We keep seeing furniture plants sort panels by hand: off a roller conveyor, into slotted racks. They want a machine that they can run and repair themselves. So let's build a six-axis robot arm, complete with whatever it stands on and a gripper for the panels. Plan on 1,500 a year. It should sell for about €60,000 without the cabinet, so it may cost us €30,000 to make.

The arm is rated at 150 kg at the flange and 3.2 m from its centre to the wrist, as buyers will hang heavier tools on it later. Speeds are 100°/s at the waist, 90 at shoulder and elbow, then 170, 120 and 190. The wrist must get to the top slots, 2.2 m up and 2.9 m out, and the waist has to sweep 300°. Tools bolt on to ISO 9409-1, 160 mm circle, M12. Panels weigh up to 15 kg and are 1 to 2 m long, 600 mm deep and up to 40 mm thick; in the rack only one long edge is free. They go in to ±2 mm, and mustn't drop if power or air fails. We get 2.8 m square of ordinary concrete floor, and 2.7 t in all, for the plants' fork trucks.

Our existing cabinet stays: 400 V, three drives of 15 A, two of 7 A and one of 4 A, plus 24 V. The halls have air at 6 bar and fine wood dust. ISO 10218-1 applies: I want hard stops on the three main axes, and a way to let down a stuck arm with the drives dead. After two years unplugged it should still know where its joints are. Any motor must come out without lifting the arm off. Remember we're an iron foundry and machine shop: we can't grind gear teeth, and the gantry mill takes nothing over 2 m.

**Design reasoning**

**Links that reach the top slot**

The shoulder sits 320 mm forward of the waist axis, the lower arm is 1,280 mm, and the forearm is 1,592.5 mm with a 200 mm offset at the elbow. Stretched out, that is 320 + 1,280 + 1,605 = 3,205 mm to the wrist, or 3,200 level with the floor, as the lower arm stops at 85°.

Height decides the stand. With the base on the floor, the shoulder is 780 mm up, and the top slot is 2,945 mm from it; the links span only 2,885. On an 800 mm pedestal the distance falls to 2,653 mm, so the arm gets there with its elbow bent.

A parallel link could keep the elbow drive down at the shoulder. It would save about 97 kg × 9.81 × 1.28 m = 1,220 Nm there, but adds a rod and its bearings and restricts the elbow's swing. I choose a plain serial arm, with the lower arm on one side only.

**Holding the arm up**

Weight and payload put an estimated 14,600 Nm on the shoulder at full stretch. A 15 A drive suits a 6 kW, 30 Nm motor; through 237:1 that is 7,110 Nm before losses, and I rate the axis at 6,250. Something must carry the rest.

A counterweight on a 0.6 m arm would need 10,900 / (9.81 × 0.6) = 1,850 kg, which breaks the mass limit. A spring balancer behind the shoulder does it with a 185 mm lever. Three nested springs pull with 30 kN when the arm is upright and 60 kN at 85°: 60 kN × 0.183 m is about 10,900 Nm. The drive is then left with an estimated 6,100 Nm at worst, near 30°. That margin is thin, so the springs are preset: pressed past their shortest working length before their free length is measured. Otherwise they would settle in the arm and leave the drive more to hold.

**Six drives from the cabinet's currents**

The same motor serves waist, shoulder and elbow, so an operator stocks one spare for three axes, plus a gear for each, which is shrunk on at the bench. Cycloidal reducers with their own main bearings are bought.

- Waist: 5.4:1 gears and a hollow 35:1 reducer give 30 × 189 = 5,670 Nm for a rating of 4,900. The motor stands aside, which leaves the centre free for cables.
- Elbow: the payload needs 150 × 9.81 × 1.80 = 2,650 Nm, and the forearm's weight comes on top; the rating is 6,000.
- Bend: 13 Nm through 162:1 exceeds the reducer's 1,225 Nm, so the reducer sets the rating. A 150 kg load 0.5 m from the axis needs 736 Nm.
- Turn: 6 Nm × 121 = 726 Nm, rated at 620.

The shoulder motor turns at 15 × 237 = 3,555 rpm for 90°/s, just under its 3,600.

**A roll axis with a way through it**

The harness must pass through the forearm's axis. A large hollow reducer would do, but costs more than gears that we can hob. Three spur stages give 95:1, so 13 Nm becomes 1,236 Nm against a rating of 1,160. The last wheel clamps on a hollow shaft with a 70 mm bore.

The teeth are 16MnCr5, hobbed and case-hardened, with no flank grinding, so each mesh is cut with play for the distortion. The last has 0.2 mm at a radius of 133.5 mm: 0.75 mm at the end of the gripper's jaw. The earlier stages bring that to about 1 mm, and to 2 mm at the end of a 2 m panel: half of the 4 mm that ±2 mm allows.

**Iron for the links, aluminium for the covers**

At 1,500 a year a pattern pays for itself, and welded links would need jigs and long hours of welding. The nine structural castings are ductile iron, sand-cast with 3 mm of stock on most machined faces. The lower arm, the longest at about 1.7 m, fits the gantry. It is a cored box with 10 mm walls, and the harness runs inside it.

Five alike gland covers per robot make 7,500 a year, enough for a die-casting die with draft. The gear cover is gravity die-cast. Flat covers are laser-cut.

**Standing on an ordinary slab**

The shoulder's peak torque and the balancer together tip the stand with 16.0 + 10.9 = 27 kNm. A plain column anchored at its legs, 0.64 m apart, would pull on the slab with 42 kN. Eight braced outriggers put the feet 1.93 m apart, and the pull falls to 14 kN a side. The feet span 2,460 × 2,350 mm.

The pedestal is sawn S235 tube, welded. With its feet it wouldn't fit the gantry, so legs, ties, top plate and pads are welded first, the pads are machined, and the feet follow.

**Taking a panel by one edge**

Suction cups need a broad face, and that is inside the slot. The gripper clamps the free edge instead: six 40 mm air cylinders push pads up against a 1 m fixed jaw. The open gap is 51 mm.

Held flat, a 15 kg panel pries with 15 × 9.81 × 0.29 m = 43 Nm. The clamps resist 6 × 680 N × 27.5 mm = 112 Nm. The valves' springs rest on the closing side, and a check valve traps the air if the supply fails.

**One harness that twists**

Slip rings cost money and wear out. The waist turns ±170°, so the harness is clamped on the axis and twists by 170° over some 0.56 m. In the forearm ±300° is spread over about 1.3 m. The gripper's hoses hang outside, in one free length for each wrist axis. Motors 1 to 5 have separate power and resolver plugs.

**Stops, and a dead arm**

Polyurethane blocks on the lower arm stop shoulder and elbow. At the waist a 40 mm steel pin meets a lug on the base; in a runaway it bends and is replaced. Six buttons on the frame each release one brake from the cabinet's 24 V.

Before motor 3 comes out, the lower arm is set upright, and short presses of the elbow's button let the forearm down on its front stop. Its own weight holds it there: even 2,200 Nm would press with only 2,200 / 0.234 m = 9.4 kN on a block that takes 70 kN in an overrun.

Two years is 17,520 hours. A 17 Ah battery therefore allows the joint counter 0.97 mA on average.

**Building and repairing it**

Pedestal, base, waist reducer and frame go up first, then the shoulder reducer, lower arm, arm house, forearm and wrist. Motors 1 to 4 follow, each with its gear already fitted; 5 and 6 come with the wrist. The balancer is closed under a press and hung on three shafts; gripper, harness and covers come last. Four screws hold each motor. Motor 5 comes out through the side of the wrist, and motor 6's leads must be drawn through a hollow trunnion.

**Check against the brief**

- Reach: met, 3,200 mm with the shoulder at its 85° limit, so with nothing to spare. Top slot: met.
- 150 kg at the flange: to be tested. The shoulder has about 150 Nm to spare near 30°, so there the full load may sit only some 100 mm further out. That rests on estimated weights, and must be worked out again with weighed castings.
- Speeds: motor speeds and ratios allow all six. Under full load shoulder and elbow miss: 6 kW at 90°/s gives 3,820 Nm, or 3,820 × 6,250 / 7,110 = 3,360 after losses. The shoulder needs 6,100 near 30°, and the elbow 2,650 for the payload and an estimated 2,200 for the forearm, together 4,850. The rest are to be tested.
- Waist sweep: met, 340°. Tool flange: met.
- Panels: 40 mm thickness met; grip to be tested. For a full grip the free edge must stand at least 126 − 44.5 = 81.5 mm out of rack or rollers, to clear the cylinders' throttles, and more where their hoses hang in front: ask the buyer.
- No drop: met by design for power. Missed for air, as the grip lasts only until the trapped air leaks away; how long is to be tested.
- ±2 mm: to be tested, with up to 2 of the 4 mm taken by the roll gears; the reducers' lost motion and the links' bending must fit in the rest.
- Floor space: met, 2,460 × 2,350 mm. Ordinary concrete: not shown, as the 14 kN leaves out braking forces at the shoulder, 1.58 m up. With them, slab thickness and anchor depth have to be worked out.
- Mass: to be weighed. The budget was 2,040 kg; heavier castings bring the estimate to 2,330.
- Cabinet: 400 V and six drives met; currents not shown. The shoulder's peak is 16,000 / 6,250 = 2.6 times its rating, so about 38 A from a 15 A drive. The motors' data must be compared with the drives' peak currents.
- Dust: missed in the base, which has an open window for the hoses beside 400 V terminals, and in the wrist, where dust can follow the harness through the forearm to motor 6's unsealed 400 V coupling. Oil rooms and boards are sealed, to be tested.
- ISO 10218-1: hard stops provided, to be tested. Letting down a stuck arm: missed, as the release needs live 24 V, and the springs can lift an unloaded arm: 10,900 Nm against 14,600 − 150 × 9.81 × 3.08 = 10,070. A back-up supply and a way to draw the shoulder down are still to be designed, and the rest of the standard assessed.
- Two years' memory: to be tested; the estimate is 30 months.
- Motor change: missed for motor 2, as its brake leaves with it, the balancer can lift the arm, and nothing locks the shoulder. Met for the others, with the forearm on its stop for motor 3 and the gripper propped for 4 to 6; motor 6 is the slow one.
- Shop limits: met, with no ground flanks and nothing over 2 m on the gantry.
- Volume: 1,500 a year suits the patterns and dies; capacity is to be proved.
- Price: not costed; parts and hours have to be priced against the €30,000 before release. Shared motors, unground gear teeth, the tube pedestal and cast links serve it.

Trade-offs, of which only the bend's end at ±125° is settled: a full-speed shoulder overrun brings the frame's lug near yield, so it must be inspected afterwards. The cables at the bend axis flex on 26 mm where 43 is advised, and the last hose length on 31 where 38 is. Past 100° of bend the gripper's ends can hit the forearm, and from 121° the gripper meets the wrist's housing even with its beam crosswise, so the cell must bar both; the buyer has yet to say whether it can. The bend itself ends at ±125°: at 130° the arm that carries the hoses would clear the wrist's fork by barely a millimetre, and sand castings vary by more. Those 5° keep it 178 × 0.087 = 15 mm further back on its arc, which is some 9 mm more room at the fork.

Still missing from the model that follows; all seven hold up its release:

1. Fit each cylinder with a spring-applied rod lock that grips when its air fails; this lengthens the gripper, and the locks' own air line has to be worked out.
2. Add a pin that locks the shoulder while motor 2 is out; its place, and a size that holds against balancer and weight, have to be worked out.
3. Work out a deeper lug, well clear of yield.
4. Seal the base's wiring box, round hoses and harness too, and give motor 6 sealed couplings.
5. Widen the bends to 43 and 38 mm; the wrist's cover may grow.
6. Ask the buyer: 90 × 3,360 / 6,100 = 50°/s for the fully loaded shoulder and 90 × 3,360 / 4,850 = 62°/s for the elbow, or larger motors and drives, which means changing the cabinet?
7. Add a back-up 24 V supply for the brake buttons, and a means to draw the shoulder down against the balancer; both have to be worked out.

design.py (build123d, millimetres) builds the pieces and their assembly, and ends with product, the parts list, where each made piece names the folder of its shop programs. Its other words: bodies: what moves as one, the first standing still; joins: how the copies of a body hold; joints: a tree, each at 0 in the pose drawn; loops: pins that close a linkage; couples: gears, screws, belts and cables; springs: their two ends; order: each copy with the way it comes from, and how far; show: about six seconds of the product at work; stands: false if it is held, hung or bolted down; mounted: what a wall, door or bench holds; yearly: how many are made in a year; spec: the ratings, loads, sizes and flows of such a product; turn: leaves its place by turning; drives: what moves each axis; tools: tool points with their payload; harnesses: wires and cables with their ends, holds and runs, cut to length. Part 1 of 5:

FILE: design.py
"""Six-axis industrial robot, 150 kg at 3.2 m, with a spring balancer, a braced pedestal and a panel gripper.

Each link is drawn in its own frame, with the arm upright: x to the right, y forward, z up.
An outline is a list of circles (u, v, radius), anticlockwise, joined by their tangents; a negative radius is hollow.
A profile is a list of corners (radius, height) or (radius, height, fillet), revolved about an axis.
"""
import math
from bisect import bisect
from functools import cache
from itertools import accumulate
from typing import NamedTuple

from build123d import *


X, Y, Z, ORIGIN = Vector(1, 0, 0), Vector(0, 1, 0), Vector(0, 0, 1), Vector()
G_EIGHTH, G_QUARTER = 9.73, 13.16
PITCH = {3: 0.5, 4: 0.7, 5: 0.8, 6: 1, 8: 1.25, 10: 1.5, 12: 1.75, 16: 2, 20: 2.5, 24: 3, G_EIGHTH: 0.907, G_QUARTER: 1.337}  # ISO 261, ISO 228
CLEARANCE = {3: 3.4, 4: 4.5, 5: 5.5, 6: 6.6, 8: 9, 10: 11, 12: 13.5, 16: 17.5, 20: 22, 24: 26}  # ISO 273
CAP_HEAD = {3: (5.5, 2.5), 4: (7, 3), 5: (8.5, 4), 6: (10, 5), 8: (13, 6), 10: (16, 8), 12: (18, 10), 16: (24, 14)}  # ISO 4762: head, key
STOCK = 3  # machining allowance on iron castings
SKIM = 1  # and on aluminium ones
PLAY = 0.04  # off a spigot's diameter
PILOT_PLAY = 0.12  # and off that of a reducer or a housing
RING_FIT = 0.03  # interference of a bearing's ring or a bush
PIN_FIT = 0.015  # of a locating pin's shank
LEAD = 1  # lead-in chamfer


def point(axis, height, u=0, v=0):
    """The point at a height along X, Y or Z; u and v are its other two coordinates, in x, y, z order."""
    return Vector(height, u, v) if axis == X else Vector(u, height, v) if axis == Y else Vector(u, v, height)


def polar(radius, angle, centre=(0, 0)):
    return centre[0] + radius * math.cos(math.radians(angle)), centre[1] + radius * math.sin(math.radians(angle))


def ring(diameter, count, start=0, centre=(0, 0), skip=()):
    return [polar(diameter / 2, start + 360 * k / count, centre) for k in range(count) if k not in skip]


def grid(us, vs):
    return [(u, v) for u in us for v in vs]


def oblong(u0, u1, v0, v1, r):
    return [(u1 - r, v0 + r, r), (u1 - r, v1 - r, r), (u0 + r, v1 - r, r), (u0 + r, v0 + r, r)]


def centred(width, height, r, centre=(0, 0)):
    return oblong(centre[0] - width / 2, centre[0] + width / 2, centre[1] - height / 2, centre[1] + height / 2, r)


def grown(circles, by):
    return [(u, v, r + by) for u, v, r in circles]


def on(axis, height, spots=((0, 0),)):
    return [point(axis, height, *spot) for spot in spots]


class Holes(NamedTuple):
    """Like holes that open toward out. Kinds: drill, flat (counterbore, spot face), ream, tap."""
    at: list
    out: Vector
    d: float
    depth: float
    kind: str = "drill"


class Seat(NamedTuple):
    """A milled ring: its floor's middle, its two diameters, the height of the cut, and the wall that fits (bore, spigot); back and under are faced from behind, through the bore or round the rim; a groove lies in a bore."""
    name: str
    at: Vector
    out: Vector
    d: float
    inner: float
    high: float = STOCK
    wall: str = ""


class Rim(NamedTuple):
    """A milled joint face: a band of some width inside an outline."""
    name: str
    axis: Vector
    height: float
    out: Vector
    circles: list
    width: float
    high: float = STOCK


def bore(name, mouth, out, d, depth, stock=STOCK):
    return Seat(name, mouth - out * depth, out, d, d - 2 * stock - 2, depth, "bore")


class Screws(NamedTuple):
    """Like screws: where they cross the joint face, the way to their heads, and the thickness that they clamp."""
    at: list
    out: Vector
    size: int
    length: float
    grip: float

    def heads(self, above=0):
        return [p + self.out * (self.grip + above) for p in self.at]

    def clear(self):
        return Holes(self.heads(), self.out, CLEARANCE[self.size], self.grip + 1)

    def spot(self, depth, d=0):
        return Holes(self.heads(depth), self.out, d or CAP_HEAD[self.size][0] + 2, depth, "flat")

    def tapped(self, through=0):
        return Holes(self.at, self.out, self.size, (through or self.length - self.grip) + 2 * PITCH[self.size], "tap")

    def moved(self, place):
        return self._replace(at=[(place * Pos(p)).position for p in self.at], out=way(place, self.out))


def gauge_seat(at, out):
    """Each joint has one of these on both its links. The zeroing gauge drops into the two when the axis stands at zero."""
    return Holes([at], out, 6, 7, "ream")


def way(place, direction):
    return (place * Pos(direction)).position - place.position


def facing(at, out, across=None):
    """The place whose z points along out and whose x points across."""
    return Plane(origin=at, x_dir=across, z_dir=out).location


class Motor(NamedTuple):
    """A servo motor with brake and resolver: flange face at z = 0, shaft up, socket toward +x."""
    side: float
    bevel: float
    length: float
    flange: float
    spigot: float
    circle: float
    screw: tuple
    shaft: float
    reach: float
    key: tuple

    def screws(self):
        return Screws(on(Z, 0, ring(self.circle, 4, 45)), -Z, *self.screw, self.flange)

    def cover_screws(self):
        return Screws(on(Z, 0, ring(self.side - 30, 4)), Z, 5, 30, MOTOR_COVER_DEPTH)

    def back(self):
        return facing(-Z * self.length, -Z, X)

    def socket(self):
        return facing(Vector(self.side / 2, 0, 52 - self.length), X, Z)

    def outline(self):
        a, b = self.side / 2 - 8, self.side / 2 - self.bevel - 3
        return [(u, v, 8) for u, v in ((a, -b), (a, b), (b, a), (-b, a), (-a, b), (-a, -b), (-b, -a), (b, -a))]


class Plug(NamedTuple):
    """A motor's plug: its place along the gland cover, its diameter, and how deep its socket lies in the motor."""
    x: float
    d: float
    sunk: float


class Reducer(NamedTuple):
    """A cycloidal reducer with its main bearings and seal: the case's seating face at z = 0, the output face up."""
    flange_d: float
    flange: float
    spigot: float
    back: float
    nose_d: float
    output_d: float
    height: float
    core: float
    pilot: float
    input_d: float
    ratio: float


class Gear(NamedTuple):
    module: float
    teeth: int
    width: float
    bore: float = 0
    key: tuple = ()
    thinning: float = 0.075  # off each tooth's thickness

    def tip(self):
        return self.module * (self.teeth + 2) / 2


class Stop(NamedTuple):
    """An end stop: a damper (wide, high, long) on the lower arm, its place across and its radius, and how far off the middle it meets the lug. The forward one is turned on by spread.

    A lug's outlines at root and tip are in (offset, radius), and on the barrel it runs out to its toe; spans are where it starts, leaves its barrel, and ends; inside the radius clear the reducer has its room. A pocket cores out a thick one.
    """
    block: tuple
    x: float
    radius: float
    face: float
    spread: float
    toe: tuple
    root: list
    tip: list
    spans: tuple
    clear: float
    pocket: tuple = ()

    def screws(self):
        return Screws(on(Z, 0, grid((0,), (-self.block[1] / 4, self.block[1] / 4))), Z, 6, 25, 13)

    def holes(self):
        return [self.screws().spot(self.block[2] - self.screws().grip, 13), self.screws().clear()]

    def turn(self, side):
        return Rot(-self.spread * (side > 0), 0, 0)

    def feet(self, joint):
        return [joint * self.turn(side) * facing(Vector(self.x, side * (self.face - self.block[2]), self.radius), side * Y, X) for side in (-1, 1)]


def centres(a, b):
    return a.module * (a.teeth + b.teeth) / 2


# ---------------------------------------------------------------- Axes
PEDESTAL_HEIGHT = 800
SHOULDER = (320, 780)  # forward of axis 1, above the mounting face
LOWER_ARM = 1280
ELBOW_OFFSET = 200
FOREARM = 1592.5
FLANGE_REACH = 200
POSE = {"waist": 0, "shoulder": -15, "elbow": 52, "roll": 0, "bend": -37, "turn": 0}
RANGE = {"waist": (-170, 170), "shoulder": (-65, 85), "elbow": (-180, 70), "roll": (-300, 300), "bend": (-125, 125), "turn": (-360, 360)}

FLOOR = Location()
BASE = Pos(0, 0, PEDESTAL_HEIGHT)
FRAME = BASE * Rot(0, 0, POSE["waist"])
LOWER = FRAME * Pos(0, *SHOULDER) * Rot(-POSE["shoulder"], 0, 0)
HOUSE = LOWER * Pos(0, 0, LOWER_ARM) * Rot(-POSE["elbow"], 0, 0)
TUBE = HOUSE * Pos(0, 0, ELBOW_OFFSET) * Rot(0, POSE["roll"], 0)
WRIST = TUBE * Pos(0, FOREARM, 0)
TILT = WRIST * Rot(-POSE["bend"], 0, 0)
TOOL = TILT * Pos(0, FLANGE_REACH, 0) * Rot(0, POSE["turn"], 0)

# ---------------------------------------------------------------- Motors, reducers and gears
MAIN_MOTOR = Motor(180, 38, 263, 20, 130, 225, (10, 40), 24, 68, (8, 3.3))
WRIST_MOTOR = Motor(140, 40, 208, 16, 110, 160, (8, 30), 16, 50, (5, 2.3))
TURN_MOTOR = Motor(100, 28, 195, 12, 80, 120, (8, 25), 16, 40, (5, 2.3))
MOTOR_COVER_DEPTH = 22
DIE_WALL = 3
GLAND_FLANGE, GLAND_HOOD, GLAND_HEIGHT = centred(84, 50, 8), centred(62, 44, 10), 22
PLUGS = {"power": Plug(-10, 25, 14), "resolver": Plug(15, 15, 9)}  # M23 and M12
PLUG_TOP, PLUG_SPOUT = 40, Vector(0, 22, 31)  # where the cable leaves a straight plug, and an angled one
GLAND_SCREWS = Screws(on(Z, 0, grid((-36.5, 36.5), (0,))), Z, 5, 12, DIE_WALL)

REDUCER_1 = Reducer(464, 35, 370, 60, 404, 380, 105, 310, 290, 130, 35)
REDUCER_2 = Reducer(540, 35, 440, 60, 460, 340, 70, 320, 150, 50, 237)
REDUCER_3 = Reducer(390, 38, 320, 55, 334, 320, 65, 270, 150, 50, 237)
REDUCER_5 = Reducer(220, 18, 150, 22, 160, 134, 50, 126, 60, 32, 81)
REDUCER_6 = Reducer(190, 18, 150, 24, 154, 130, 50, 120, 40, 30, 121)
PILOT = 5  # height of the pilot on a reducer's output
CASE_PILOT = 15  # length of the one on its case

# The flanks stay as hobbed and hardened. Each mesh is cut with play for the growth and warp of the quench and for the fits of its centres: 0.25 at the waist, 0.2 at the roll wheel, 0.15 elsewhere.
WAIST_PINION = Gear(2.5, 20, 28, MAIN_MOTOR.shaft, MAIN_MOTOR.key)
WAIST_WHEEL = Gear(2.5, 108, 25, 112, thinning=0.175)
MOTOR_PINION = Gear(1.5, 22, 22, WRIST_MOTOR.shaft, WRIST_MOTOR.key)
FIRST_WHEEL = Gear(1.5, 86, 20, 22)
FIRST_PINION = Gear(2, 17, 28)
SECOND_WHEEL = Gear(2, 79, 24, 38)
SECOND_PINION = Gear(3, 17, 40)
ROLL_WHEEL = Gear(3, 89, 36, 110, thinning=0.125)
IDLER = Gear(1.5, 86, 17, 47)
BEND_WHEEL = Gear(1.5, 44, 17, 24, (8, 3.3))
SHRINK_FIT = 0.04
OIL_PLUG = (16, 12)
NIPPLE = (6, 6)  # thread and length of a flush grease nipple, DIN 3405
O_RING, O_RING_OVER, O_RING_GROOVE = 3, 5, (4, 2.3)  # cord, inside over its spigot, groove: squeezed 23 %

# ---------------------------------------------------------------- Pedestal
PAD = (130, 220, 30)
TOP_PLATE, TOP_HOLE = (950, 840, 20), 560
FOOT_PLATE = (420, 350, 20)
LEG, LEG_WALL = 200, 8  # wall
BEAM, BEAM_WALL = 120, 6  # wall
OUTRIGGER = 540
BRACE, BRACE_RUN = (100, 120), 445
GUSSET, GUSSET_AT = (100, 110, 10), 425
LEG_X, LEG_Y = (TOP_PLATE[0] - LEG) / 2, (TOP_PLATE[1] - LEG) / 2
LEG_TOP = PEDESTAL_HEIGHT - PAD[2] - TOP_PLATE[2]
FOOT_AT = 545  # from the leg's face
ANCHORS, ANCHOR_SIZE = grid((-65, 150), (-135, 135)), 20
LEVELLER = Holes(on(Z, FOOT_PLATE[2], [(150, 0)]), Z, 24, FOOT_PLATE[2] + 6, "tap")
PAD_AT = (325, 235)
PAD_BOLTS = Screws(on(Z, PAD[2], [(0, -70), (0, 0)]), Z, 24, 100, 56)
SLEEVE = (35, 25, 24)  # outside, bore, length
ISLAND, ISLAND_AT = (176, 90, 22), facing(Vector(-364, -TOP_PLATE[1] / 2, 700), -Y, X)
ISLAND_HEAD, ISLAND_HEAD_X = (28, 42), 74  # the end block, for the supply and the multipole socket: wide, deep
ISLAND_SCREWS = Screws(on(Z, 0, grid((-68, 46), (-35,))), Z, 6, 30, ISLAND[2])
VALVE, VALVE_COIL, VALVE_PITCH = (19, 52, 30), (17, 16, 28), 23
VALVES_AT = [Pos(-68 + k * VALVE_PITCH, 3, ISLAND[2]) for k in range(6)]
VALVE_SCREWS = Screws(on(Z, 0, [(6, 3), (-6, -21)]), Z, 3, 35, VALVE[2])
VALVE_PORTS = Holes(on(Z, VALVE[2], grid((0,), (15, -9))), Z, G_EIGHTH, 8, "tap")
STROKES = ("opens", "closes")  # what the air does at each of the two ports of a valve or cylinder
FITTING = (6, 16)  # length of its thread, height

# ---------------------------------------------------------------- Base
NECK_TOP = 240
BASE_BELL = [(360, 8), (357, 108, 12), (250, 152, 30), (205, 178, 12), (205, 196, 5), (233, 203, 3), (232, NECK_TOP + STOCK), (182, NECK_TOP + STOCK),
             (182, 168, 20), (236, 138, 14), (239, 76, 10), (343, 76, 10), (346, 8)]
BASE_POCKET, POCKET_FLOOR = [(322, -24, 13), (322, 24, 13), (268, 16, 12), (268, -16, 12)], 88
POCKET_ANGLES = [-45, -9, 9, *range(45, 136, 18), 171, 189, 225]
SHORT_POCKET, SHORT_POCKET_ANGLES = [(290, -19, 13), (290, 19, 13), *BASE_POCKET[2:]], (-27, 27, 153, 207)  # beside the bolts
BASE_FOOT, FOOT_TOP = [(346, 145, 20), (346, 315, 20), (215, 315, 20), (215, 290, 20), (305, 145, 20)], 54
BASE_SOLE = oblong(288, 362, 132, 268, 16)
BOLT_RECESS = oblong(291, 420, 128, 360, 34)
RECESS_WALL = [(326, 127, 12), (283, 190, 12), (288, 136, 12)]
TOE_HOLES = Holes(on(Z, FOOT_TOP, grid((-336, 336), (-316, -288, 288, 316))), Z, 11, FOOT_TOP - 6)
BASE_BOLTS = Screws(on(Z, 0, grid((-PAD_AT[0], PAD_AT[0]), [s * (PAD_AT[1] + p.Y) for s in (-1, 1) for p in PAD_BOLTS.at])), Z, 24, 100, 52)
SLEEVE_SEATS = Holes(on(Z, 0, [PAD_AT, (-PAD_AT[0], -PAD_AT[1])]), -Z, SLEEVE[0], SLEEVE[2] / 2 + 1, "flat")
BOX_HALF, BOX_REAR, BOX_FRONT, BOX_BOTTOM, BOX_TOP, BOX_WALL = 283, -540, -290, 35, 202, 10
BOX = [(BOX_HALF - 20, BOX_REAR + 20, 20), (BOX_HALF - 60, BOX_FRONT - 60, 60), (60 - BOX_HALF, BOX_FRONT - 60, 60), (20 - BOX_HALF, BOX_REAR + 20, 20)]
BOX_ROOM = [(u, v - 4 * (v > BOX_REAR + r), r - BOX_WALL) for u, v, r in BOX]  # the front wall, which backs the stop, is thicker
BOX_WINDOWS = [oblong(-242, -70, 54, 188, 8), oblong(-34, 102, 66, 176, 8), oblong(138, 256, 66, 182, 8)]
TUNNEL = oblong(-70, 70, BOX_BOTTOM + BOX_WALL, 128, 16)
STOP_RADIUS, STOP_TOP = 290, 297
STOP_LUG, STOP_WEB = [(28, -318, 6), (6, -268, 6), (-6, -268, 6), (-28, -318, 6)], oblong(-22, 22, -312, -215, 8)  # a wedge, tied to the neck
SHEET = 3
BASE_COVER_SCREWS = Screws(on(Z, BOX_TOP, grid((7 - BOX_HALF, BOX_HALF - 7), (-505, -360))), Z, 6, 12, SHEET)
COVER_BOSS_D = 20
BLANK_PLATE, BLANK_AT = (172, 148), facing(Vector(34, BOX_REAR, 121), -Y, X)
BLANK_SCREWS = Screws(on(Z, 0, grid((-76, 76), (-64, 64))), Z, 5, 12, SHEET)
SOCKET_PLATE, SOCKET_THICKNESS, SOCKET_AT = (138, 156), 5, facing(Vector(193, BOX_REAR, 121), -Y, X)
SOCKET_PLATE_SCREWS = Screws(on(Z, 0, grid((-61, 61), (-66, 70))), Z, 5, 12, SOCKET_THICKNESS)
POWER_AT, POWER_CUTOUT, POWER_HOOD = (-17, 3), (36, 86), (44, 94, 62)  # size 16 B heavy-duty connector
POWER_SCREWS = Screws(on(Z, 0, grid((-16, 16), (-51.5, 51.5))), Z, 4, 10, 5)  # 103 x 32 of the size 16 B bulkhead housing
HOOD_SCREWS = Screws(on(Z, 22, grid((0,), (-36, 36))), Z, 6, 50, 40)
SIGNAL_AT, SIGNAL_CUTOUT = (44, -28), 20  # M23 connector
SIGNAL_SCREWS = Screws(on(Z, 0, ring(36, 4, 45)), Z, 4, 8, 3)
EARTH_BAR, EARTH_BAR_AT, EARTH_WAYS = (120, 14, 10), facing(Vector(240, -410, 56), Z, Y), range(-36, 37, 12)  # on two bare spot faces
EARTH_WASHER = (6.4, 11, 0.7)  # its teeth bite into the iron under the bar
EARTH_SCREWS, EARTH_BOSS = Screws(on(Z, 0, grid((-52, 52), (0,))), Z, 6, 20, EARTH_WASHER[2] + EARTH_BAR[2]).moved(EARTH_BAR_AT), 24
MARK_PLATE, MARK_AT = (76, 112, 5), facing(Vector(-77, -236, 292), -Y, X)  # its notched edge stands just under the frame's skirt
MARK_NOTCH, MARK_DROP = 3, 71
MARK_PAD, MARK_PAD_DEPTH = centred(60, 30, 5, (0, -MARK_DROP)), 34  # on the neck
MARK_SCREWS = Screws(on(Z, 0, grid((-18, 18), (-MARK_DROP,))), Z, 5, 12, MARK_PLATE[2])
REDUCER_1_AT = Pos(0, 0, NECK_TOP)
CASE_1_SCREWS = Screws(on(Z, 0, ring(432, 24, 7.5)), Z, 12, 55, REDUCER_1.flange)
DRAIN_1 = Vector(110, 0, -REDUCER_1.back)  # in the underside of the reducer, over the hole in the pedestal

# ---------------------------------------------------------------- Frame
FRAME_FACE = NECK_TOP + REDUCER_1.height
DECK = 425
WAIST_SEAL, WAIST_SEAL_Z = (110, 130, 12), 394  # runs on the centre gear, and keeps the oil out of the cable's way
TURNTABLE = [(0, 295), (250, 295, 4), (254, 392, 6), (259, 398, 3), (258, DECK - 2, 10), (0, DECK - 2)]
TUBE_BORE = 94
UNDER_TURNTABLE = [(0, 280), (238, 280), (236, 400, 8), (199, 400, 8), (197, FRAME_FACE - STOCK), (142, FRAME_FACE - STOCK), (142, 400, 6), (80, 400), (76, WAIST_SEAL_Z),
                   (TUBE_BORE / 2 - STOCK, WAIST_SEAL_Z), (TUBE_BORE / 2 - STOCK, 440), (0, 440)]
COLUMN = [(348, -165, 95, 130, 325, 60), (385, -215, 165, 112, 385, 56), (425, -240, 172, 102, 432, 50), (465, -245, 112, 102, 456, 46), (505, -245, 59, 102, 466, 42),
          (548, -245, 52, 102, 470, 40), (592, -245, 52, 102, 470, 40), (636, -238, 52, 102, 466, 40)]  # z, x0, x1, y0, y1, corner
# Its core leaves a wall of 13 square to the skin, and 16 on the right, where the shoulder's ring bears on it.
COLUMN_ROOM = [(384, -174, 132, 130, 334, 46), (400, -208, 155, 120, 378, 42), (425, -226, 150, 115, 412, 37), (465, -232, 79, 115, 441, 33), (505, -232, 40, 115, 453, 29),
               (548, -232, 36, 115, 457, 27), (592, -232, 36, 115, 457, 27), (624, -227, 34, 115, 454, 27)]
COLUMN_ARCH = oblong(-104, 30, DECK - 2, 585, 14)
ARCH_MIDDLE = (COLUMN_ARCH[0][0] + COLUMN_ARCH[2][0]) / 2
COLUMN_WEB = [(116, 416, 6), (240, 362, 6), (325, 368, 6), (385, 394, 6), (424, 440, 6), (116, 446, 6)]  # carries the recess's floor down to the deck
WEB_WINDOW = oblong(262, 332, 386, 422, 17)  # holds the core under the recess, and lets its sand out
MOTOR_2_FACE, REDUCER_2_FACE = -85, 62
SHOULDER_HOUSING = [(0, MOTOR_2_FACE - STOCK), (126, MOTOR_2_FACE - STOCK), (130, -82), (222, -80, 25), (240, 4, 10), (288, 4, 8), (288, REDUCER_2_FACE + STOCK), (0, REDUCER_2_FACE + STOCK)]
SHOULDER_ROOM = [(0, -95), (62, -95), (62, -70), (92, -70, 5), (100, -56, 4), (126, -56, 4), (134, -64, 5), (211, -64, 14), (229, 26, 8), (217, 42), (217, 70), (0, 70)]
SUMP, SUMP_X = [(300, 554, 6), (372, 544, 8), (380, 574, 6), (300, 574, 6)], (10, 26)  # the lowest point of the oil room, over a cored well and the drain plug
DRAIN_2, DRAIN_BOSS, DRAIN_WELL = Vector(18, 372, 365), 38, (20, 495)  # the well's diameter and floor
SHOULDER_RIB = [(-10, 630, 10), (-10, 885, 10), (-78, 885, 10), (-208, 630, 10)]
BALANCER_X, TRUNNION = 200, (-480, 745)
EAR_GAP, EAR_WIDTH, EAR_RADIUS, EAR_BORE, EAR_RECESS = 195, 60, 70, 75, (94, 12)
EAR_BUSH = [(35.02, 0.5), ((EAR_BORE + RING_FIT) / 2, 0.5), ((EAR_BORE + RING_FIT) / 2, 48), (45, 48), (45, 50.5), (35.02, 50.5)]
EAR_NIPPLES = [Holes([point(X, BALANCER_X + side * (EAR_GAP + 24), *polar(EAR_RADIUS, 90, TRUNNION))], Z, NIPPLE[0], 10, "tap") for side in (-1, 1)]  # over the bushes' grease grooves
# The cradle carries the springs' 60 kN: two deep arms, a saddle between them, and a solid root that joins them to the hub. Rows as for the column
RIGHT_CRADLE = [(312, 150, 238, -160, -30, 20), (400, 204, 322, -252, -40, 22), (488, 314, 402, -342, -136, 22), (574, 382, 450, -432, -262, 20), (660, 400, 450, -500, -362, 18), (745, 401, 449, -535, -425, 18)]
LEFT_CRADLE = [(320, 44, 150, -235, -160, 20), (402, 26, 128, -304, -178, 22), (488, -10, 68, -370, -218, 22), (574, -48, 10, -436, -292, 20), (660, -50, -2, -500, -368, 18), (745, -49, -1, -535, -425, 18)]
CRADLE_ROOM = [(392, 234, 286, -206, -76, 18), (450, 292, 346, -268, -120, 18), (492, 340, 382, -314, -172, 16), (560, 392, 424, -380, -268, 14)]  # the right arm is cored
CRADLE_CORES, CRADLE_CORE = [(300, 370, (-175, 432)), (382, 455, (-290, 525)), (48, 150, (-248, 400))], 36  # from x, to x, at y and z: cored holes on the arms' neutral lines
CRADLE_SADDLE = [(350, [(195, -135, 20), (160, -110, 20), (70, -190, 20), (80, -225, 20)]), (434, [(285, -195, 20), (245, -125, 20), (62, -225, 20), (56, -270, 20)])]
HUB_WEB, HUB_WEBS = [(190, 350), (245, 350), (245, 410), (190, 410)], [(-102, -6), (50, 66), (116, 136)]  # from hub to skirt, between these angles, under cradle and column
CRADLE_SCREWS = Screws(on(X, 453, [(-430, 655), (-372, 586)]), X, 12, 12, 0)  # close the threads for a transport bracket
SKIRT_SCREW = Screws([Vector(-254, 0, 340)], -X, 12, 12, 0)  # closes the thread for a limit switch's cam
RECESS, RECESS_FACE, RECESS_FLOOR, RECESS_RIM = oblong(128, 418, 445, 612, 16), -259, -132, 18
RECESS_ENTRIES = {"Recess grommet": (-196, 490, 24, 11.7), "Supply grommet": (-196, 555, 16, 4.5)}  # x, z, radius of the hole and of the grommet's bore
GROMMETS_AT = {name: facing(point(Y, RECESS[2][0] - RECESS[2][2], *entry[:2]), Y) for name, entry in RECESS_ENTRIES.items()}
RECESS_SCREWS = Screws(on(X, RECESS_FACE, grid((150, 273, 396), (436, 621))), -X, 6, 12, SHEET)
LID_WINDOW = oblong(292, 404, 462, 596, 8)
LID_SCREWS = Screws(on(X, RECESS_FACE - SHEET, grid((284, 412), (474, 584))), -X, 3, 6, SHEET)
MEASURING_BOARD, MEASURING_BOARD_AT = (150, 100), facing(Vector(RECESS_FLOOR - 10, 211, 552), -X, Y)
STANDOFF = (4, 8, 70)  # thread, its length, height
BRAKE_BOARD, BRAKE_BOARD_AT = (110, 100), facing(Vector(RECESS_FLOOR - 10 - STANDOFF[2], 351, 552), -X, -Y)
HEADER_PEGS = Holes(on(Z, 0, grid((49,), (-24, 0, 24))), -Z, 3, 2)  # the three angled Micro-Fit headers snap into these
# Each button lifts one brake while it is held. They stand through the lid, and end 1 mm below the face of their guard.
BUTTON_SPOTS, BUTTON, BUTTON_WELL = grid((-30, 0, 30), (16, -16)), (18, 12), 20  # body, plunger
LID_FACE, GUARD, GUARD_THICKNESS = RECESS_FACE - 2 * SHEET, (96, 84), 6
GUARD_AT = facing(Vector(LID_FACE, *tuple(BRAKE_BOARD_AT.position)[1:]), -X, -Y)
GUARD_SCREWS = Screws(on(Z, 0, grid((-41, 41), (-35, 35))), Z, 4, 10, GUARD_THICKNESS)
BOARD_THICKNESS = 1.6
BATTERY, BATTERY_AT = (76, 38, 38), facing(Vector(BRAKE_BOARD_AT.position.X, 348, 474), -X, -Y)
BATTERY_SCREWS = Screws(on(Z, 0, grid((-46, 46), (0,))), Z, 4, 10, 2)
MOTOR_1_ANGLE = 236
MOTOR_1_SPOT = polar(centres(WAIST_PINION, WAIST_WHEEL), MOTOR_1_ANGLE)
MOTOR_1_AT = facing(point(Z, DECK, *MOTOR_1_SPOT), -Z, Vector(*polar(1, MOTOR_1_ANGLE - 90)))
MOTOR_1_PAD = [(*spot, 24) for spot in ring(200, 4, MOTOR_1_ANGLE + 45, MOTOR_1_SPOT)]
PINION_WELL = [(0, 352), (30, 352), (30, 410), (62, 410), (62, 440), (0, 440)]
MOTOR_2_AT = facing(point(X, MOTOR_2_FACE, *SHOULDER), X, -Y)
REDUCER_2_AT = facing(point(X, REDUCER_2_FACE, *SHOULDER), X, Y)
DECK_ANGLES = [*range(156, 193, 12), *range(-84, 37, 12)]
COLUMN_ANGLES = range(93, 122, 14)  # these screws hold the hub down against the balancer's pull; they stand inside the column, and are driven through its arch
OUTPUT_1_SCREWS = Screws(on(Z, REDUCER_1.height, [polar(168, a) for a in (*DECK_ANGLES, *COLUMN_ANGLES)]), Z, 16, 90, 60)
DECK_SCREWS, COLUMN_SCREWS = (OUTPUT_1_SCREWS._replace(at=at).moved(REDUCER_1_AT) for at in (OUTPUT_1_SCREWS.at[:len(DECK_ANGLES)], OUTPUT_1_SCREWS.at[len(DECK_ANGLES):]))
CASE_2_SCREWS = Screws(on(Z, 0, ring(505, 24, 7.5)), Z, 12, 55, REDUCER_2.flange)
FRAME_JACKING = [Holes(on(Z, DECK, [polar(215, a) for a in (20, 185)]), Z, 12, 29, "tap"),  # for lifting eyes, and for screws that press reducer 2 off
                 Holes(on(X, REDUCER_2_FACE, [polar(252.5, a, SHOULDER) for a in range(-30, 121, 30)]), X, 12, 62, "tap")]
WAIST_WHEEL_Z = DECK - MAIN_MOTOR.reach + 1
WAIST_WHEEL_SCREWS = Screws(on(Z, 0, ring(136, 8)), Z, 8, 35, WAIST_WHEEL.width)
WAIST_WHEEL_HOLES = [WAIST_WHEEL_SCREWS.clear(), Holes(on(Z, WAIST_WHEEL.width, ring(191, 8, -6)), Z, 25, WAIST_WHEEL.width + 1)]  # the oil is dipped through these
GUIDE_TUBE = [(42, -245), (46.5, 0), (46.5, 3), (43.5, 3, 2), (39, -245)]
GUIDE_TUBE_FLANGE = [(57, 0, 9), (0, 0, 49), (-57, 0, 9), (0, 0, 49)]
GUIDE_TUBE_SCREWS = Screws(on(Z, 0, ring(114, 2)), Z, 6, 12, 3)
GUIDE_TUBE_WASHER = (6.4, 18, 1.6)  # spreads the screw's load on the plastic
# The stop pin meets the base's lug 2 degrees past the range. In a runaway it bends over the lug at some 125 kN, takes up 6.5 kJ, and is then replaced.
STOP_PIN, STOP_PIN_TOP, STOP_PIN_SEAT, STOP_BOSS = (40, 174), 420, 80, 88
STOP_PIN_AT = facing(Vector(0, STOP_RADIUS, STOP_PIN_TOP), -Z, X)
STOP_STUD = (12, 40)
STOP_PIN_HOLES = [Holes(on(Z, 0), -Z, STOP_STUD[0], 24, "tap"), Holes([Vector(0, STOP_PIN[0] / 2, STOP_PIN[1] - 15)], Y, 10, STOP_PIN[0] + 1)]  # for the stud and a tommy bar
POINTER, POINTER_Z = oblong(242, 258, -14, 14, 4), (298, 328)  # its notch stands over the zero mark's
POINTER_AT = Rot(0, 0, math.degrees(math.atan2(MARK_AT.position.Y, MARK_AT.position.X)))

# ---------------------------------------------------------------- Balancer: z along the rod, from the trunnions
LEVER = 185
CRANK = polar(LEVER, math.degrees(math.atan2(TRUNNION[1] - SHOULDER[1], TRUNNION[0] - SHOULDER[0])))
PIVOT = (FRAME * Pos(BALANCER_X, *TRUNNION)).position
EYE = (LOWER * Pos(BALANCER_X, *CRANK)).position
BALANCER = facing(PIVOT, EYE - PIVOT, way(FRAME, X))
ROD = facing(EYE, EYE - PIVOT, way(FRAME, X))
SHORTEST = math.dist(TRUNNION, SHOULDER) - LEVER
# Hot-coiled from 60SiCrV7, ground, shot-peened and preset, which leaves these free lengths; the middle one is wound left-handed. Together 154 N/mm: 30 kN with the arm upright, and 60 kN at 85 degrees.
SPRINGS = {"Outer spring": (30, 300, 6, 690), "Middle spring": (24, 230, 8, 675), "Inner spring": (19, 172, 10.5, 635)}  # wire, outside, active coils, free length
CAN_REAR, CAN_FRONT, CAN_NOSE, SPRING_SEAT, SEAT_STEP = -138, 385, 408, 370, 8
SPRING_SEATS = {name: SPRING_SEAT - SEAT_STEP * k for name, k in zip(SPRINGS, (2, 1, 0))}  # steps in housing and piston centre each spring
CAN_STEPS = [(SPRINGS[name][1] / 2 + 2, z) for name, seat in reversed(SPRING_SEATS.items()) for z in (seat, seat - SEAT_STEP)]
CAN = [(159, CAN_REAR - STOCK), (171, CAN_REAR - STOCK), (169, CAN_FRONT, 22), (92, CAN_FRONT + 4, 10), (88, CAN_NOSE + STOCK), (47, CAN_NOSE + STOCK), (47, SPRING_SEAT), *CAN_STEPS, (159, 330)]
CAN_PLUG = Vector(0, 174, 135)
CAN_PLUG_SCREW = Screws([CAN_PLUG], Y, 12, 12, 0)  # closes the thread for a lifting eye
CAN_LOBES = [-80 + 120 * k + side for k in range(3) for side in (-10.5, 10.5)]
CAN_FLANGE = [circle for a, b in zip(CAN_LOBES[::2], CAN_LOBES[1::2]) for circle in ((*polar(174, a), 16), (*polar(174, b), 16), (*polar(50, (a + b) / 2 + 240), 224))]
END_PLATE, END_PLATE_HOLE = 12, 110
END_PLATE_SCREWS = Screws(on(Z, CAN_REAR, [polar(178, a) for a in CAN_LOBES]), -Z, 10, 30, END_PLATE)
CAP = [(97, 0), (96.5, 5), (74, 5, 6), (40, 22, 10), (0, 22), (0, 17), (39, 17, 6), (73, 0)]
CAP_AT = facing(Z * (CAN_REAR - END_PLATE), -Z, X)
CAP_SCREWS = Screws(on(Z, 0, ring(172, 4, 70)), Z, 8, 16, 5)
CAP_BREATHERS = Holes(on(Z, 13, grid((-13, 13), (62,))), Z, 3, 13)
WIPER = (50, 60, 7)
GUIDE = [(36, -210), (36, -70), (50 - PILOT_PLAY / 2, -48), (50 - PILOT_PLAY / 2, 0), (84, 0), (84, 14), (WIPER[1] / 2, 14), (WIPER[1] / 2, 14 - WIPER[2]), (27.5, 14 - WIPER[2]), (27.5, -43), (26, -43), (26, -160), (27.5, -160), (27.5, -210)]
GUIDE_SCREWS = Screws(on(Z, 0, ring(138, 6)), Z, 10, 30, 14)
ROD_BUSH = (50, 55, 50)
ROD_D, ROD_LENGTH, EYE_NECK = 50, 620, 110
PISTON_SEAT = 10  # of the inner spring
PISTON_STEPS = [(outside / 2 - wire - 1, PISTON_SEAT + SPRING_SEATS[name] - SPRING_SEAT + rise) for name, (wire, outside, *_) in SPRINGS.items() for rise in (0, SEAT_STEP)]
PISTON = [(12.5, 0), (12.5, -18), (139, -18), (139, PISTON_STEPS[0][1]), *PISTON_STEPS, (25.1, PISTON_STEPS[-1][1]), (25.1, 0)]
PISTON_AT = Pos(0, 0, -EYE_NECK - ROD_LENGTH)
SPRING_LENGTH = SPRING_SEAT - ((EYE - PIVOT).length - EYE_NECK - ROD_LENGTH + PISTON_SEAT)
EYE_WIDTH, EYE_RADIUS, EYE_BEARING = 50, 56, (45, 85, 28)
CIRCLIP = (88.5, 3.15, 3)  # DIN 472 for a bore of 85: the groove's diameter and width, the ring's thickness
EYE_NIPPLE = Holes([Y * EYE_RADIUS], Y, NIPPLE[0], 17, "tap")  # over the grease groove of the outer ring
EYE_THREAD = Holes(on(Z, -EYE_NECK), -Z, 24, 42, "tap")
ROD_THREADS = [Holes(on(Z, 0), -Z, 24, 50, "tap"), Holes(on(Z, ROD_LENGTH), Z, 24, 42, "tap")]
ROD_FLATS = [Rim("spanner flat", X, side * 23, side * X, centred(46, 26, 10, (0, ROD_LENGTH - 22)), 20, 2) for side in (-1, 1)]  # eye and piston are drawn up to 700 Nm
BOSS_FACE, BOSS_SEAT = 192, (50, 10)
CAN_FLOAT = 1  # each way along its journals, so that the can lines up with the rod's eye
SHAFT_HEAD = EAR_GAP - BOSS_FACE + EAR_BUSH[-1][1] + CAN_FLOAT
REAR_SHAFT = [(8.75, -9), (25 - PLAY / 2, -9), (25 - PLAY / 2, 0), (34.95, 0), (34.95, SHAFT_HEAD), (44, SHAFT_HEAD), (44, 63), (13, 63), (13, 36), (8.75, 36)]
REAR_SHAFT_SCREW = Screws(on(Z, -BOSS_SEAT[1]), Z, 16, 70, 46)
REAR_SHAFTS_AT = [facing(side * X * BOSS_FACE, side * X, Y) for side in (-1, 1)]

# ---------------------------------------------------------------- Lower arm
ARM_FOOT_FACE = REDUCER_2_FACE + REDUCER_2.height
REDUCER_3_FACE = 190
ARM_HEAD_FACE = REDUCER_3_FACE + REDUCER_3.height
ARM_PARTING, ARM_WALL = 300, 10
ARM = [(0, 150, 358, -199, 196), (256, 172, 386, -136, 224), (512, 183, 413, -93, 211), (768, 212, 433, -104, 187), (1024, 254, 445, -152, 172), (1280, 266, 447, -175, 176)]  # z, x0, x1, y0, y1
FOOT_HUB = [(0, 140), (212, 140, 20), (218, ARM_PARTING), (215, 392), (0, 392)]
HEAD_HUB = [(0, 258), (192, 258, 4), (194, ARM_PARTING), (190, 452), (0, 452)]
FOOT_FLANGE = [(72, ARM_FOOT_FACE - STOCK), (172, ARM_FOOT_FACE - STOCK), (176, 142), (176, 163), (72, 163)]
HEAD_FLANGE = [(72, ARM_HEAD_FACE - STOCK), (164, ARM_HEAD_FACE - STOCK), (178, 264), (178, 287), (72, 287)]
FOOT_POCKET = [(0, 162), (190, 162, 14), (194, 460), (0, 460)]
HEAD_POCKET = [(0, 282), (168, 282), (171, 470), (0, 470)]
SCOOPS = [(Vector(335, 0, 0), Vector(1, 0, -0.24)), (Vector(383, 0, LOWER_ARM), Vector(1, -0.12, 0.28))]  # the slanted mouths of the two hubs
HEAD_MOUTH = [(0, LOWER_ARM, 166), (-40, 1118, 68)]
MOUTH_BEAD = (32, 28, 10)  # wide, deep, and rounded for the harness: it runs round the inside of the upper mouth, where the waist's twist passes
FOOT_BEAD, FOOT_WINDOW = [(180, 150), (214, 150), (206, 392), (180, 392)], oblong(186, 346, -138, 182, 60)  # the hub's wall runs on as a rib round the way into the arm
WINDOW_FLARE, FLARE_ANGLE = oblong(189, 343, -70, 70, 60), 45  # leaves the rib's front end blunt
EYE_LUG = [(-150, -85, 28), (-150, 80, 28), (*CRANK, 60)]
EYE_SLOT = [(-118, -230, 12), (-135, 122, 12), (-270, 122, 12), (-270, -230, 12)]
FORK = (134, 172, 228, 280)  # faces of the two ears for the rod's eye
FRONT_SHAFT = [(8.75, 0), (22.49, 0), (22.49, 53), (26.98, 53), (26.98, 119), (13.5, 119), (13.5, 45), (8.75, 45)]
FRONT_SHAFT_FLOOR = 160
FRONT_SHAFT_SCREW = Screws(on(X, FRONT_SHAFT_FLOOR, [CRANK]), X, 16, 70, 46)
SPACER, SPACER_SEAT = [(22.6, 0), (26.5, 0), (26.5, 14), (22.6, 14)], 56  # it stands on a spot face
OUTPUT_2_AT = facing(X * REDUCER_2_FACE, X, Y)
OUTPUT_2_SCREWS = Screws(on(Z, REDUCER_2.height, ring(216, 18, 10)), Z, 16, 50, 28)
OUTPUT_3_AT = facing(Vector(REDUCER_3_FACE, 0, LOWER_ARM), X, Y)
OUTPUT_3_SCREWS = Screws(on(Z, REDUCER_3.height, ring(250, 24, 7.5)), Z, 12, 55, 30)
ARM_JACKING = [Holes(on(X, ARM_FOOT_FACE, ring(280, 2, 90)), -X, 10, 34, "tap"), Holes(on(X, ARM_HEAD_FACE, ring(190, 2, 0, (0, LOWER_ARM))), -X, 10, 35, "tap")]
DRESS_THREAD = Holes([Vector(373, -154, 1128)], -Y, 12, 16, "tap")  # for a hose bracket
# Blocks of polyurethane, 95 Shore A, take an overrun at 90 degrees a second with the rated load within half their length: 4 kJ at 150 kN on the shoulder, 1 kJ at 70 kN on the elbow.
SHOULDER_STOP = Stop((60, 80, 110), 100, 323, 48, 33, (-30, 270, 10), [(58, 262, 10), (205, 185, 10), (112, 326, 20), (58, 354, 10)],
                     [(58, 270, 10), (104, 255, 10), (74, 338, 20), (58, 354, 10)], (6, REDUCER_2_FACE, 130), 283, [(80, 290, 9), (132, 268, 9), (104, 314, 9), (80, 322, 9)])  # the forward lug
ELBOW_STOP = Stop((42, 52, 60), 219, 234, 85, 0, (50, 178, 8), [(93, 160, 8), (145, 122, 8), (110, 231, 16), (93, 248, 8)],
                  [(93, 168, 8), (114, 155, 8), (104, 234, 16), (93, 248, 8)], (120, REDUCER_3_FACE, 240), 208)  # its lugs
DAMPERS = {"Shoulder damper": (SHOULDER_STOP, SHOULDER_STOP.feet(Location())), "Damper": (ELBOW_STOP, ELBOW_STOP.feet(Pos(0, 0, LOWER_ARM) * Rot(180, 0, 0)))}
DAMPER_CORNER, LUG_FILLET = 4, 8
DAMPER_ROOTS = (182, 265)  # the two seats flare out into the arm's inner wall there
DAMPER_RIBS, DAMPER_RIB = [(280, 245), (346, 245), (1046, 295)], 12  # z, and x of the edge: they tie each seat to the side walls
OVERRUN = 2  # degrees from the end of a range to its damper

# ---------------------------------------------------------------- Arm house
AXIS_4 = (0, ELBOW_OFFSET)
MOTOR_3_FACE = 80
ELBOW_BARREL = [(0, 83), (150, 83, 20), (197, 112, 16), (197, REDUCER_3_FACE + STOCK), (0, REDUCER_3_FACE + STOCK)]
ELBOW_ROOM = [(0, 70), (62, 70), (62, 100), (92, 100, 4), (98, 112, 3), (131, 112, 3), (136, 106, 3), (150, 106, 8), (170, 122, 10), (170, 146, 6), (157, 158), (157, 200), (0, 200)]
NOSE, FRONT_BEARING_Y, REAR_BEARING_Y = 273, 190, -160
FRONT_BEARING, REAR_BEARING, FRONT_SEAL, REAR_SEAL = (200, 280, 51), (120, 180, 38), (220, 280, 16), (105, 130, 12)
ROLLER_TAPER = 12
ROLL_BARREL = [(0, 90), (100, 90), (156, 172, 30), (154, NOSE + STOCK), (0, NOSE + STOCK)]
HOUSE_BODY, HOUSE_WALL = [(0, 225, 124), (-42, 162, 66), (42, 162, 66)], 11
ROLL_ROOM = [(0, -230), (87, -230), (87, REAR_BEARING_Y - STOCK), (80, REAR_BEARING_Y - STOCK), (80, -141), (90, -131), (90, 105, 30), (128, 160), (128, FRONT_BEARING_Y + STOCK), (137, FRONT_BEARING_Y + STOCK), (137, 290), (0, 290)]
HOUSE_CHEEK = [(120, 40, 50), (190, 200, 40), (0, 225, 30), (-185, 215, 25), (-185, 110, 25), (-120, 40, 50)]
CASE_FRONT, CASE_FLOOR, CASE_FACE, COVER_BACK, CASE_RIM = -195, -217, -280, -335, 26
CASE_WALL = 13  # between the bosses of the cover's screws
GEAR_CASE = [(*AXIS_4, 190), (-336, 268, 42), (-328, 130, 52)]
FUNNEL = [(58, CASE_FACE + SKIM), (74, CASE_FACE + SKIM), (76, -324), (99, -330), (97, -349, 5), (84, -349, 6), (60, -324, 14), (57, -298)]
COVER_SCREWS = Screws(on(Y, CASE_FACE, [*(polar(177, a, AXIS_4) for a in (-90, -55, -10, 35, 80)), (-125, 351), (-235, 323), (-354, 290), (-366, 190), (-335, 92), (-215, 66), (-105, 42)]), -Y, 10, 40, 20)
COVER_DOWELS = Holes(on(Y, CASE_FACE, [polar(177, 12, AXIS_4), (-275, 80)]), -Y, 10, 13, "ream")  # reamed in one set-up with the bearing seats
COVER_PLUG = polar(128, -58, AXIS_4)
DRESS_SCREWS, DRESS_BOSS = Screws(on(Y, COVER_BACK, [(-300, 250), (0, 78)]), -Y, 8, 10, 0), 22  # close the threads for a hose bracket
SECOND_ANGLE = 165
SECOND_SPOT = polar(centres(ROLL_WHEEL, SECOND_PINION), SECOND_ANGLE, AXIS_4)
FIRST_SPOT = polar(centres(SECOND_WHEEL, FIRST_PINION), 225, SECOND_SPOT)
MOTOR_4_SPOT = polar(centres(FIRST_WHEEL, MOTOR_PINION), 175, FIRST_SPOT)
FIRST_BEARING, SECOND_BEARING, COVER_BOSS = (17, 40, 12), (25, 52, 18), -294
END_FLOAT = 0.4  # of each pinion shaft, between the ribs of its two roller bearings
SHAFT_SPAN = CASE_FLOOR - COVER_BOSS - END_FLOAT
FIRST_SHAFT = [(17.005, -12), (FIRST_WHEEL.bore + SHRINK_FIT, 0), (28, 27), (2 * FIRST_PINION.tip(), 47), (22, 75), (17.005, SHAFT_SPAN), (0, SHAFT_SPAN + 12)]  # diameter, from; journals k5
SECOND_SHAFT = [(25.005, -SECOND_BEARING[2]), (32, 0), (2 * SECOND_PINION.tip(), 3), (43, 43), (SECOND_WHEEL.bore + 1.5 * SHRINK_FIT, 49), (25.005, SHAFT_SPAN), (0, SHAFT_SPAN + SECOND_BEARING[2])]
TUBE_END = -5
SHAFT_PILOT, ROLL_WHEEL_Y = 100, -222
SHAFT_BORE = 70  # leaves 20 of wall under the taper lock, which presses with 150 N/mm2
HOLLOW_SHAFT = [(45, -4), ((SHAFT_PILOT - PILOT_PLAY) / 2, -4), ((SHAFT_PILOT - PILOT_PLAY) / 2, 0), (83, 0), (83, 18), (63, 18), (63, 154), (59.99, 154), (59.99, 190), (58, 190), (58, 194), (60, 194),
                (60, TUBE_END - ROLL_WHEEL_Y), (ROLL_WHEEL.bore / 2, TUBE_END - ROLL_WHEEL_Y), (ROLL_WHEEL.bore / 2, 258), (REAR_SEAL[0] / 2, 258), (REAR_SEAL[0] / 2, 285), (REAR_SEAL[0] / 2 - 3, 291), (43, 291),
                (SHAFT_BORE / 2, 279), (SHAFT_BORE / 2, 142), (45, 126)]
HOLLOW_SHAFT_AT = facing(Y * TUBE_END, -Y, X)

HOLLOW_SHAFT_SCREWS = Screws(on(Z, 0, ring(146, 12, 15)), Z, 10, 40, 18)
LOCK_NUT, LOCK_NUT_PITCH = (120, 155, 20), 2  # M120x2
TAPER_LOCK, TAPER_LOCK_SCREWS = (ROLL_WHEEL.bore, 155, 28), 14  # its screws spread it between shaft and wheel: 9,000 Nm without play
MOTOR_3_AT = facing(X * MOTOR_3_FACE, X, Y)
REDUCER_3_AT = facing(X * REDUCER_3_FACE, X, Y)
CASE_3_SCREWS = Screws(on(Z, 0, ring(362, 30, 6)), Z, 12, 55, REDUCER_3.flange)
HOUSE_JACKING = Holes(on(X, REDUCER_3_FACE, [polar(181, a) for a in (-12, -84, -168)]), X, 12, 92, "tap")  # for screws that press the reducer off
MOTOR_4_AT = facing(point(Y, CASE_FRONT, *MOTOR_4_SPOT), -Y, Z)
BRACKET_PAD, BRACKET_Z = oblong(-45, 45, 180, 250, 12), 366
BRACKET, BRACKET_THICKNESS, BRACKET_LIP = (-150, 345, 175, 275), 6, 34  # x0, x1, y0, y1
BRACKET_SCREWS = Screws(on(Z, BRACKET_Z, grid((-28, 28), (196, 234))), Z, 8, 16, BRACKET_THICKNESS)

# ---------------------------------------------------------------- Arm tube and wrist
WRIST_JOINT, COLLAR = 1090, 278
ARM_TUBE = [(47, TUBE_END - STOCK), (83, TUBE_END - STOCK), (83, 182, 4), (103, 187), (103, COLLAR - STOCK), (134, COLLAR - STOCK), (132, 300, 12), (98, 372, 150), (84, 620, 900), (76, 920, 900), (78, 1010, 80), (87, 1058, 2),
            (113, 1060, 4), (113, WRIST_JOINT + STOCK), (57, WRIST_JOINT + STOCK), (57, 1040, 30), (67, 980, 30), (66, 920), (74, 620), (87, 380, 100), (94, 312, 30), (85, 276, 30), (84, 210), (71, 180), (71, 60, 10), (47, 42, 6)]
HATCH, HATCH_FACE = [(610, 0, 30), (510, 0, 30)], 94
HATCH_SCREWS = Screws(on(X, HATCH_FACE, grid((472, 648), (0,))), X, 6, 12, SHEET)
WRIST_SCREWS = Screws(on(Y, WRIST_JOINT, ring(200, 16, 11.25)), -Y, 12, 50, 28)
WRIST_DOWEL = Holes(on(Y, WRIST_JOINT, [(0, 100)]), Y, 8, 11, "ream")
WRIST_BACK = WRIST_JOINT - FOREARM
WRIST_PILOT = 120
TRAIN_ANGLE, TRAIN_X = 170, 152
IDLER_SPOTS = [polar(centres(BEND_WHEEL, IDLER) + k * centres(IDLER, IDLER), TRAIN_ANGLE) for k in (0, 1)]
MOTOR_5_SPOT = polar(centres(IDLER, MOTOR_PINION), TRAIN_ANGLE, IDLER_SPOTS[1])
# The body swells from the round flange into two shoulders, and runs on to the tips of the fork; its sides are flattened for the covers.
WRIST_BODY = [(WRIST_BACK + 6, -111, 111, -111, 111, 2, 2, 0), (-470, -134, 128, -115, 130, 2.1, 2.3, 6), (-435, -168, 156, -119, 152, 2.4, 3, 14), (-385, -196, 180, -122, 169, 2.8, 4, 20),
              (-310, -208, 192, -122, 174, 3, 4.5, 22), (-212, -208, 200, -116, 162, 3.2, 4.5, 18), (-110, -208, 212, -116, 142, 4, 4.5, 8), (0, -208, 220, -138, 138, 4.5, 4.5, 0)]  # y, x0, x1, z0, z1, fullness above and below, widest line
FORK_TIP, WRIST_WALL, WRIST_FLANGE = 128, 9, 36  # wall and flange
CHEEK = [(0, 0, 122), (-75, 425, -300), (-255, 96, 60), (-346, 102, 54), (-290, 22, 132), (-346, -58, 54), (-250, -52, 60), (-125, -405, -300)]
GEAR_CHEEK = [CHEEK[0], (*MOTOR_5_SPOT, 84)]
LEFT_FACE, LEFT_FLOOR, LEFT_INNER, RIGHT_INNER, RIGHT_FLOOR, RIGHT_FACE, CHEEK_RIM = -160, -142, -118, 124, 148, 172, 17
FORK_ROOT, WRIST_SIDES = WRIST_BODY[5][0], (LEFT_FACE + 4, RIGHT_FACE - 4)
WRIST_NECK = [(0, WRIST_BACK - 8), (63, WRIST_BACK - 8), (63, WRIST_BACK - STOCK), (113, WRIST_BACK - STOCK), (113, WRIST_BACK + 10, 3), (104, WRIST_BACK + 14), (0, WRIST_BACK + 14)]
WRIST_THROAT = [(0, WRIST_BACK - 10), (52, WRIST_BACK - 10), (52, WRIST_BACK + 10, 6), (84, WRIST_BACK + 18, 10), (86, WRIST_BACK + WRIST_FLANGE + 2), (0, WRIST_BACK + WRIST_FLANGE + 2)]
MOTOR_5_ROOM = [(-246, -76, 20), (-240, 115, 14), (-366, 115, 14), (-352, -66, 28)]
MOTOR_5_WALL = [(-200, -42, 14), (-200, 190, 14), (-367, 190, 14), (-367, -4, 14)]  # carries the motor, and closes the gear room
LEFT_COVER_DEPTH, RIGHT_COVER_DEPTH, COVER_WALL, COVER_BOSS_HEIGHT = 44, 14, 4.5, 11
TIP_SPOTS = [polar(CHEEK[0][2] - CHEEK_RIM / 2, a) for a in (-90, -45, 0, 45, 90)]
LEFT_COVER_SCREWS = Screws(on(X, LEFT_FACE, [*TIP_SPOTS, (-110, 118.5), (-255, 147.5), (-346, 147.5), *(polar(CHEEK[4][2] - CHEEK_RIM / 2, a, CHEEK[4][:2]) for a in (162, 198)), (-346, -103.5), (-250, -103.5), (-125, -96.5)]), -X, 6, 16, 5)
RIGHT_COVER_SCREWS = Screws(on(X, RIGHT_FACE, [*TIP_SPOTS, (-100, 119), (-200, 124), *(polar(GEAR_CHEEK[1][2] - CHEEK_RIM / 2, TRAIN_ANGLE + a, MOTOR_5_SPOT) for a in (-75, 0, 75)), (-220, -51), (-110, -85)]), X, 6, 16, 5)
MOTOR_5_AT = facing(point(X, RIGHT_INNER, *MOTOR_5_SPOT), X, -Z)
IDLER_BEARING = (20, 47, 14)
IDLER_STUD = [(4.5, -6), (8 - PLAY / 2, -6), (8 - PLAY / 2, 0), (13, 0), (13, 8), (10, 8), (10, 21.8), (4.5, 21.8)]
STUD_FACE = RIGHT_FLOOR - 1
IDLER_SCREWS = Screws(on(X, STUD_FACE - 6.5, IDLER_SPOTS), X, 8, 40, 30.5)
REDUCER_5_AT = facing(X * RIGHT_INNER, -X, Vector(0, *polar(1, TRAIN_ANGLE)))
CASE_5_SCREWS = Screws(on(Z, 0, ring(200, 16, 11.25)), Z, 8, 30, REDUCER_5.flange)
OUTPUT_5_SCREWS = Screws(on(Z, REDUCER_5.height, ring(96, 12, 5)), -Z, 10, 80, 61)
SUPPORT_BEARING, BALL_GROOVE, SUPPORT_FLOAT = (80, 110, 16), 2, 1.5  # its outer ring slides, and it centres the trunnion before that is screwed tight

# ---------------------------------------------------------------- Tilt housing and turning disc
TILT_RIGHT, TILT_LEFT, TILT_BACK, MOTOR_6_FACE, REDUCER_6_FACE = RIGHT_INNER - REDUCER_5.height, -112, -85, 80, 125
TILT_BODY, TILT_ROOM = centred(134, 134, 28), centred(107, 107, 12)
TILT_BELL = [(0, 40), (62, 40), (96, 92, 14), (96, REDUCER_6_FACE + STOCK), (0, REDUCER_6_FACE + STOCK)]
TILT_GEAR_ROOM = [(0, 70), (37, 70), (37, 99), (72, 99), (72, 135), (0, 135)]
LEAD_WELL, LEAD_CHANNEL = (28, 12), oblong(-60.5, -45, -15, 15, 5)  # the leads of motor 6 lie in these while it slides in or out
TRUNNION_SLEEVE = [(22, 0), (40.005, 0), (40.005, 36), (44, 36), (44, 41), (22, 41)]  # journal k5
TRUNNION_SLEEVE_AT = facing(X * (TILT_LEFT + 6), -X, Y)
TRUNNION_SCREWS = Screws(on(Z, 0, ring(63, 6)), Z, 6, 45, 34)
TRUNNION_HOLES = [TRUNNION_SCREWS.spot(7, 11), TRUNNION_SCREWS.clear()]
TILT_DISH, TILT_COVER_DEPTH = centred(118, 118, 40), 42
TILT_COVER_SCREWS = Screws(on(Y, TILT_BACK, ring(154, 4, 45)), -Y, 5, 16, 6)
MOTOR_6_AT = facing(Y * MOTOR_6_FACE, Y, -X)
REDUCER_6_AT = facing(Y * REDUCER_6_FACE, Y, X)
CASE_6_SCREWS = Screws(on(Z, 0, ring(172, 12, 15)), Z, 8, 30, REDUCER_6.flange)
DISC = [(20, -25), (70, -25), (70, -22), (100, -22), (100, 0), (50, 0), (50, -14), (20, -14)]  # ISO 9409-1-160-11-M12
DISC_AT = facing(ORIGIN, Y, X)
DISC_SCREWS = Screws(on(Z, -25, ring(76, 12)), Z, 8, 25, 11)
OUTPUT_6_SCREWS = DISC_SCREWS.moved(Pos(0, 0, FLANGE_REACH - REDUCER_6_FACE))
TOOL_THREADS = Holes(on(Z, 0, ring(160, 12, skip=(9,))), Z, 12, 26, "tap")
TOOL_DOWEL = Holes(on(Z, 0, [polar(80, 270)]), Z, 12, 13, "ream")

# ---------------------------------------------------------------- Gripper
GRIP_BEAM, BEAM_BACK = (1080, 160, 20), 15
BEAM_PILOT = 80  # centres the beam on the adapter
BEAM_DOWEL = Holes(on(Y, BEAM_BACK, [(0, -62)]), -Y, 12, 13, "ream")  # and this clocks it
ADAPTER = [(30, -5), (50 - PLAY / 2, -5), (50 - PLAY / 2, 0), (98, 0), (98, BEAM_BACK), ((BEAM_PILOT - PLAY) / 2, BEAM_BACK), ((BEAM_PILOT - PLAY) / 2, BEAM_BACK + PILOT), (30, BEAM_BACK + PILOT)]
BEAM_FRONT = BEAM_BACK + GRIP_BEAM[2]
CLAMP_PITCH, CARRIER_PITCH = 139, 136
CLAMP_X = sorted(side * (180 + k * CLAMP_PITCH) for side in (-1, 1) for k in range(3))
CARRIER_X = sorted(side * (115 + k * CARRIER_PITCH) for side in (-1, 1) for k in range(3))
BEAM_WINDOWS = Holes(on(Y, BEAM_BACK, grid((-490, -429, -290, 290, 429, 490), (0,))), -Y, 30, GRIP_BEAM[2] + 1, "flat")
TOOL_SCREWS = Screws(on(Y, 0, ring(160, 12, skip=(2, 3, 4, 8, 9, 10))), Y, 12, 55, BEAM_FRONT)
CARRIER, CARRIER_WIDTH = [(0, -45), (28, -45), (35, 17), (40, 22), (100, 22), (100, 45), (0, 45)], 50
CARRIER_SCREWS = Screws(on(Y, 0, grid((-8, 8), (-33, 33))), -Y, 8, 35, GRIP_BEAM[2])
JAW, JAW_Y, JAW_TOP = (1000, 55, 12), 72, 22
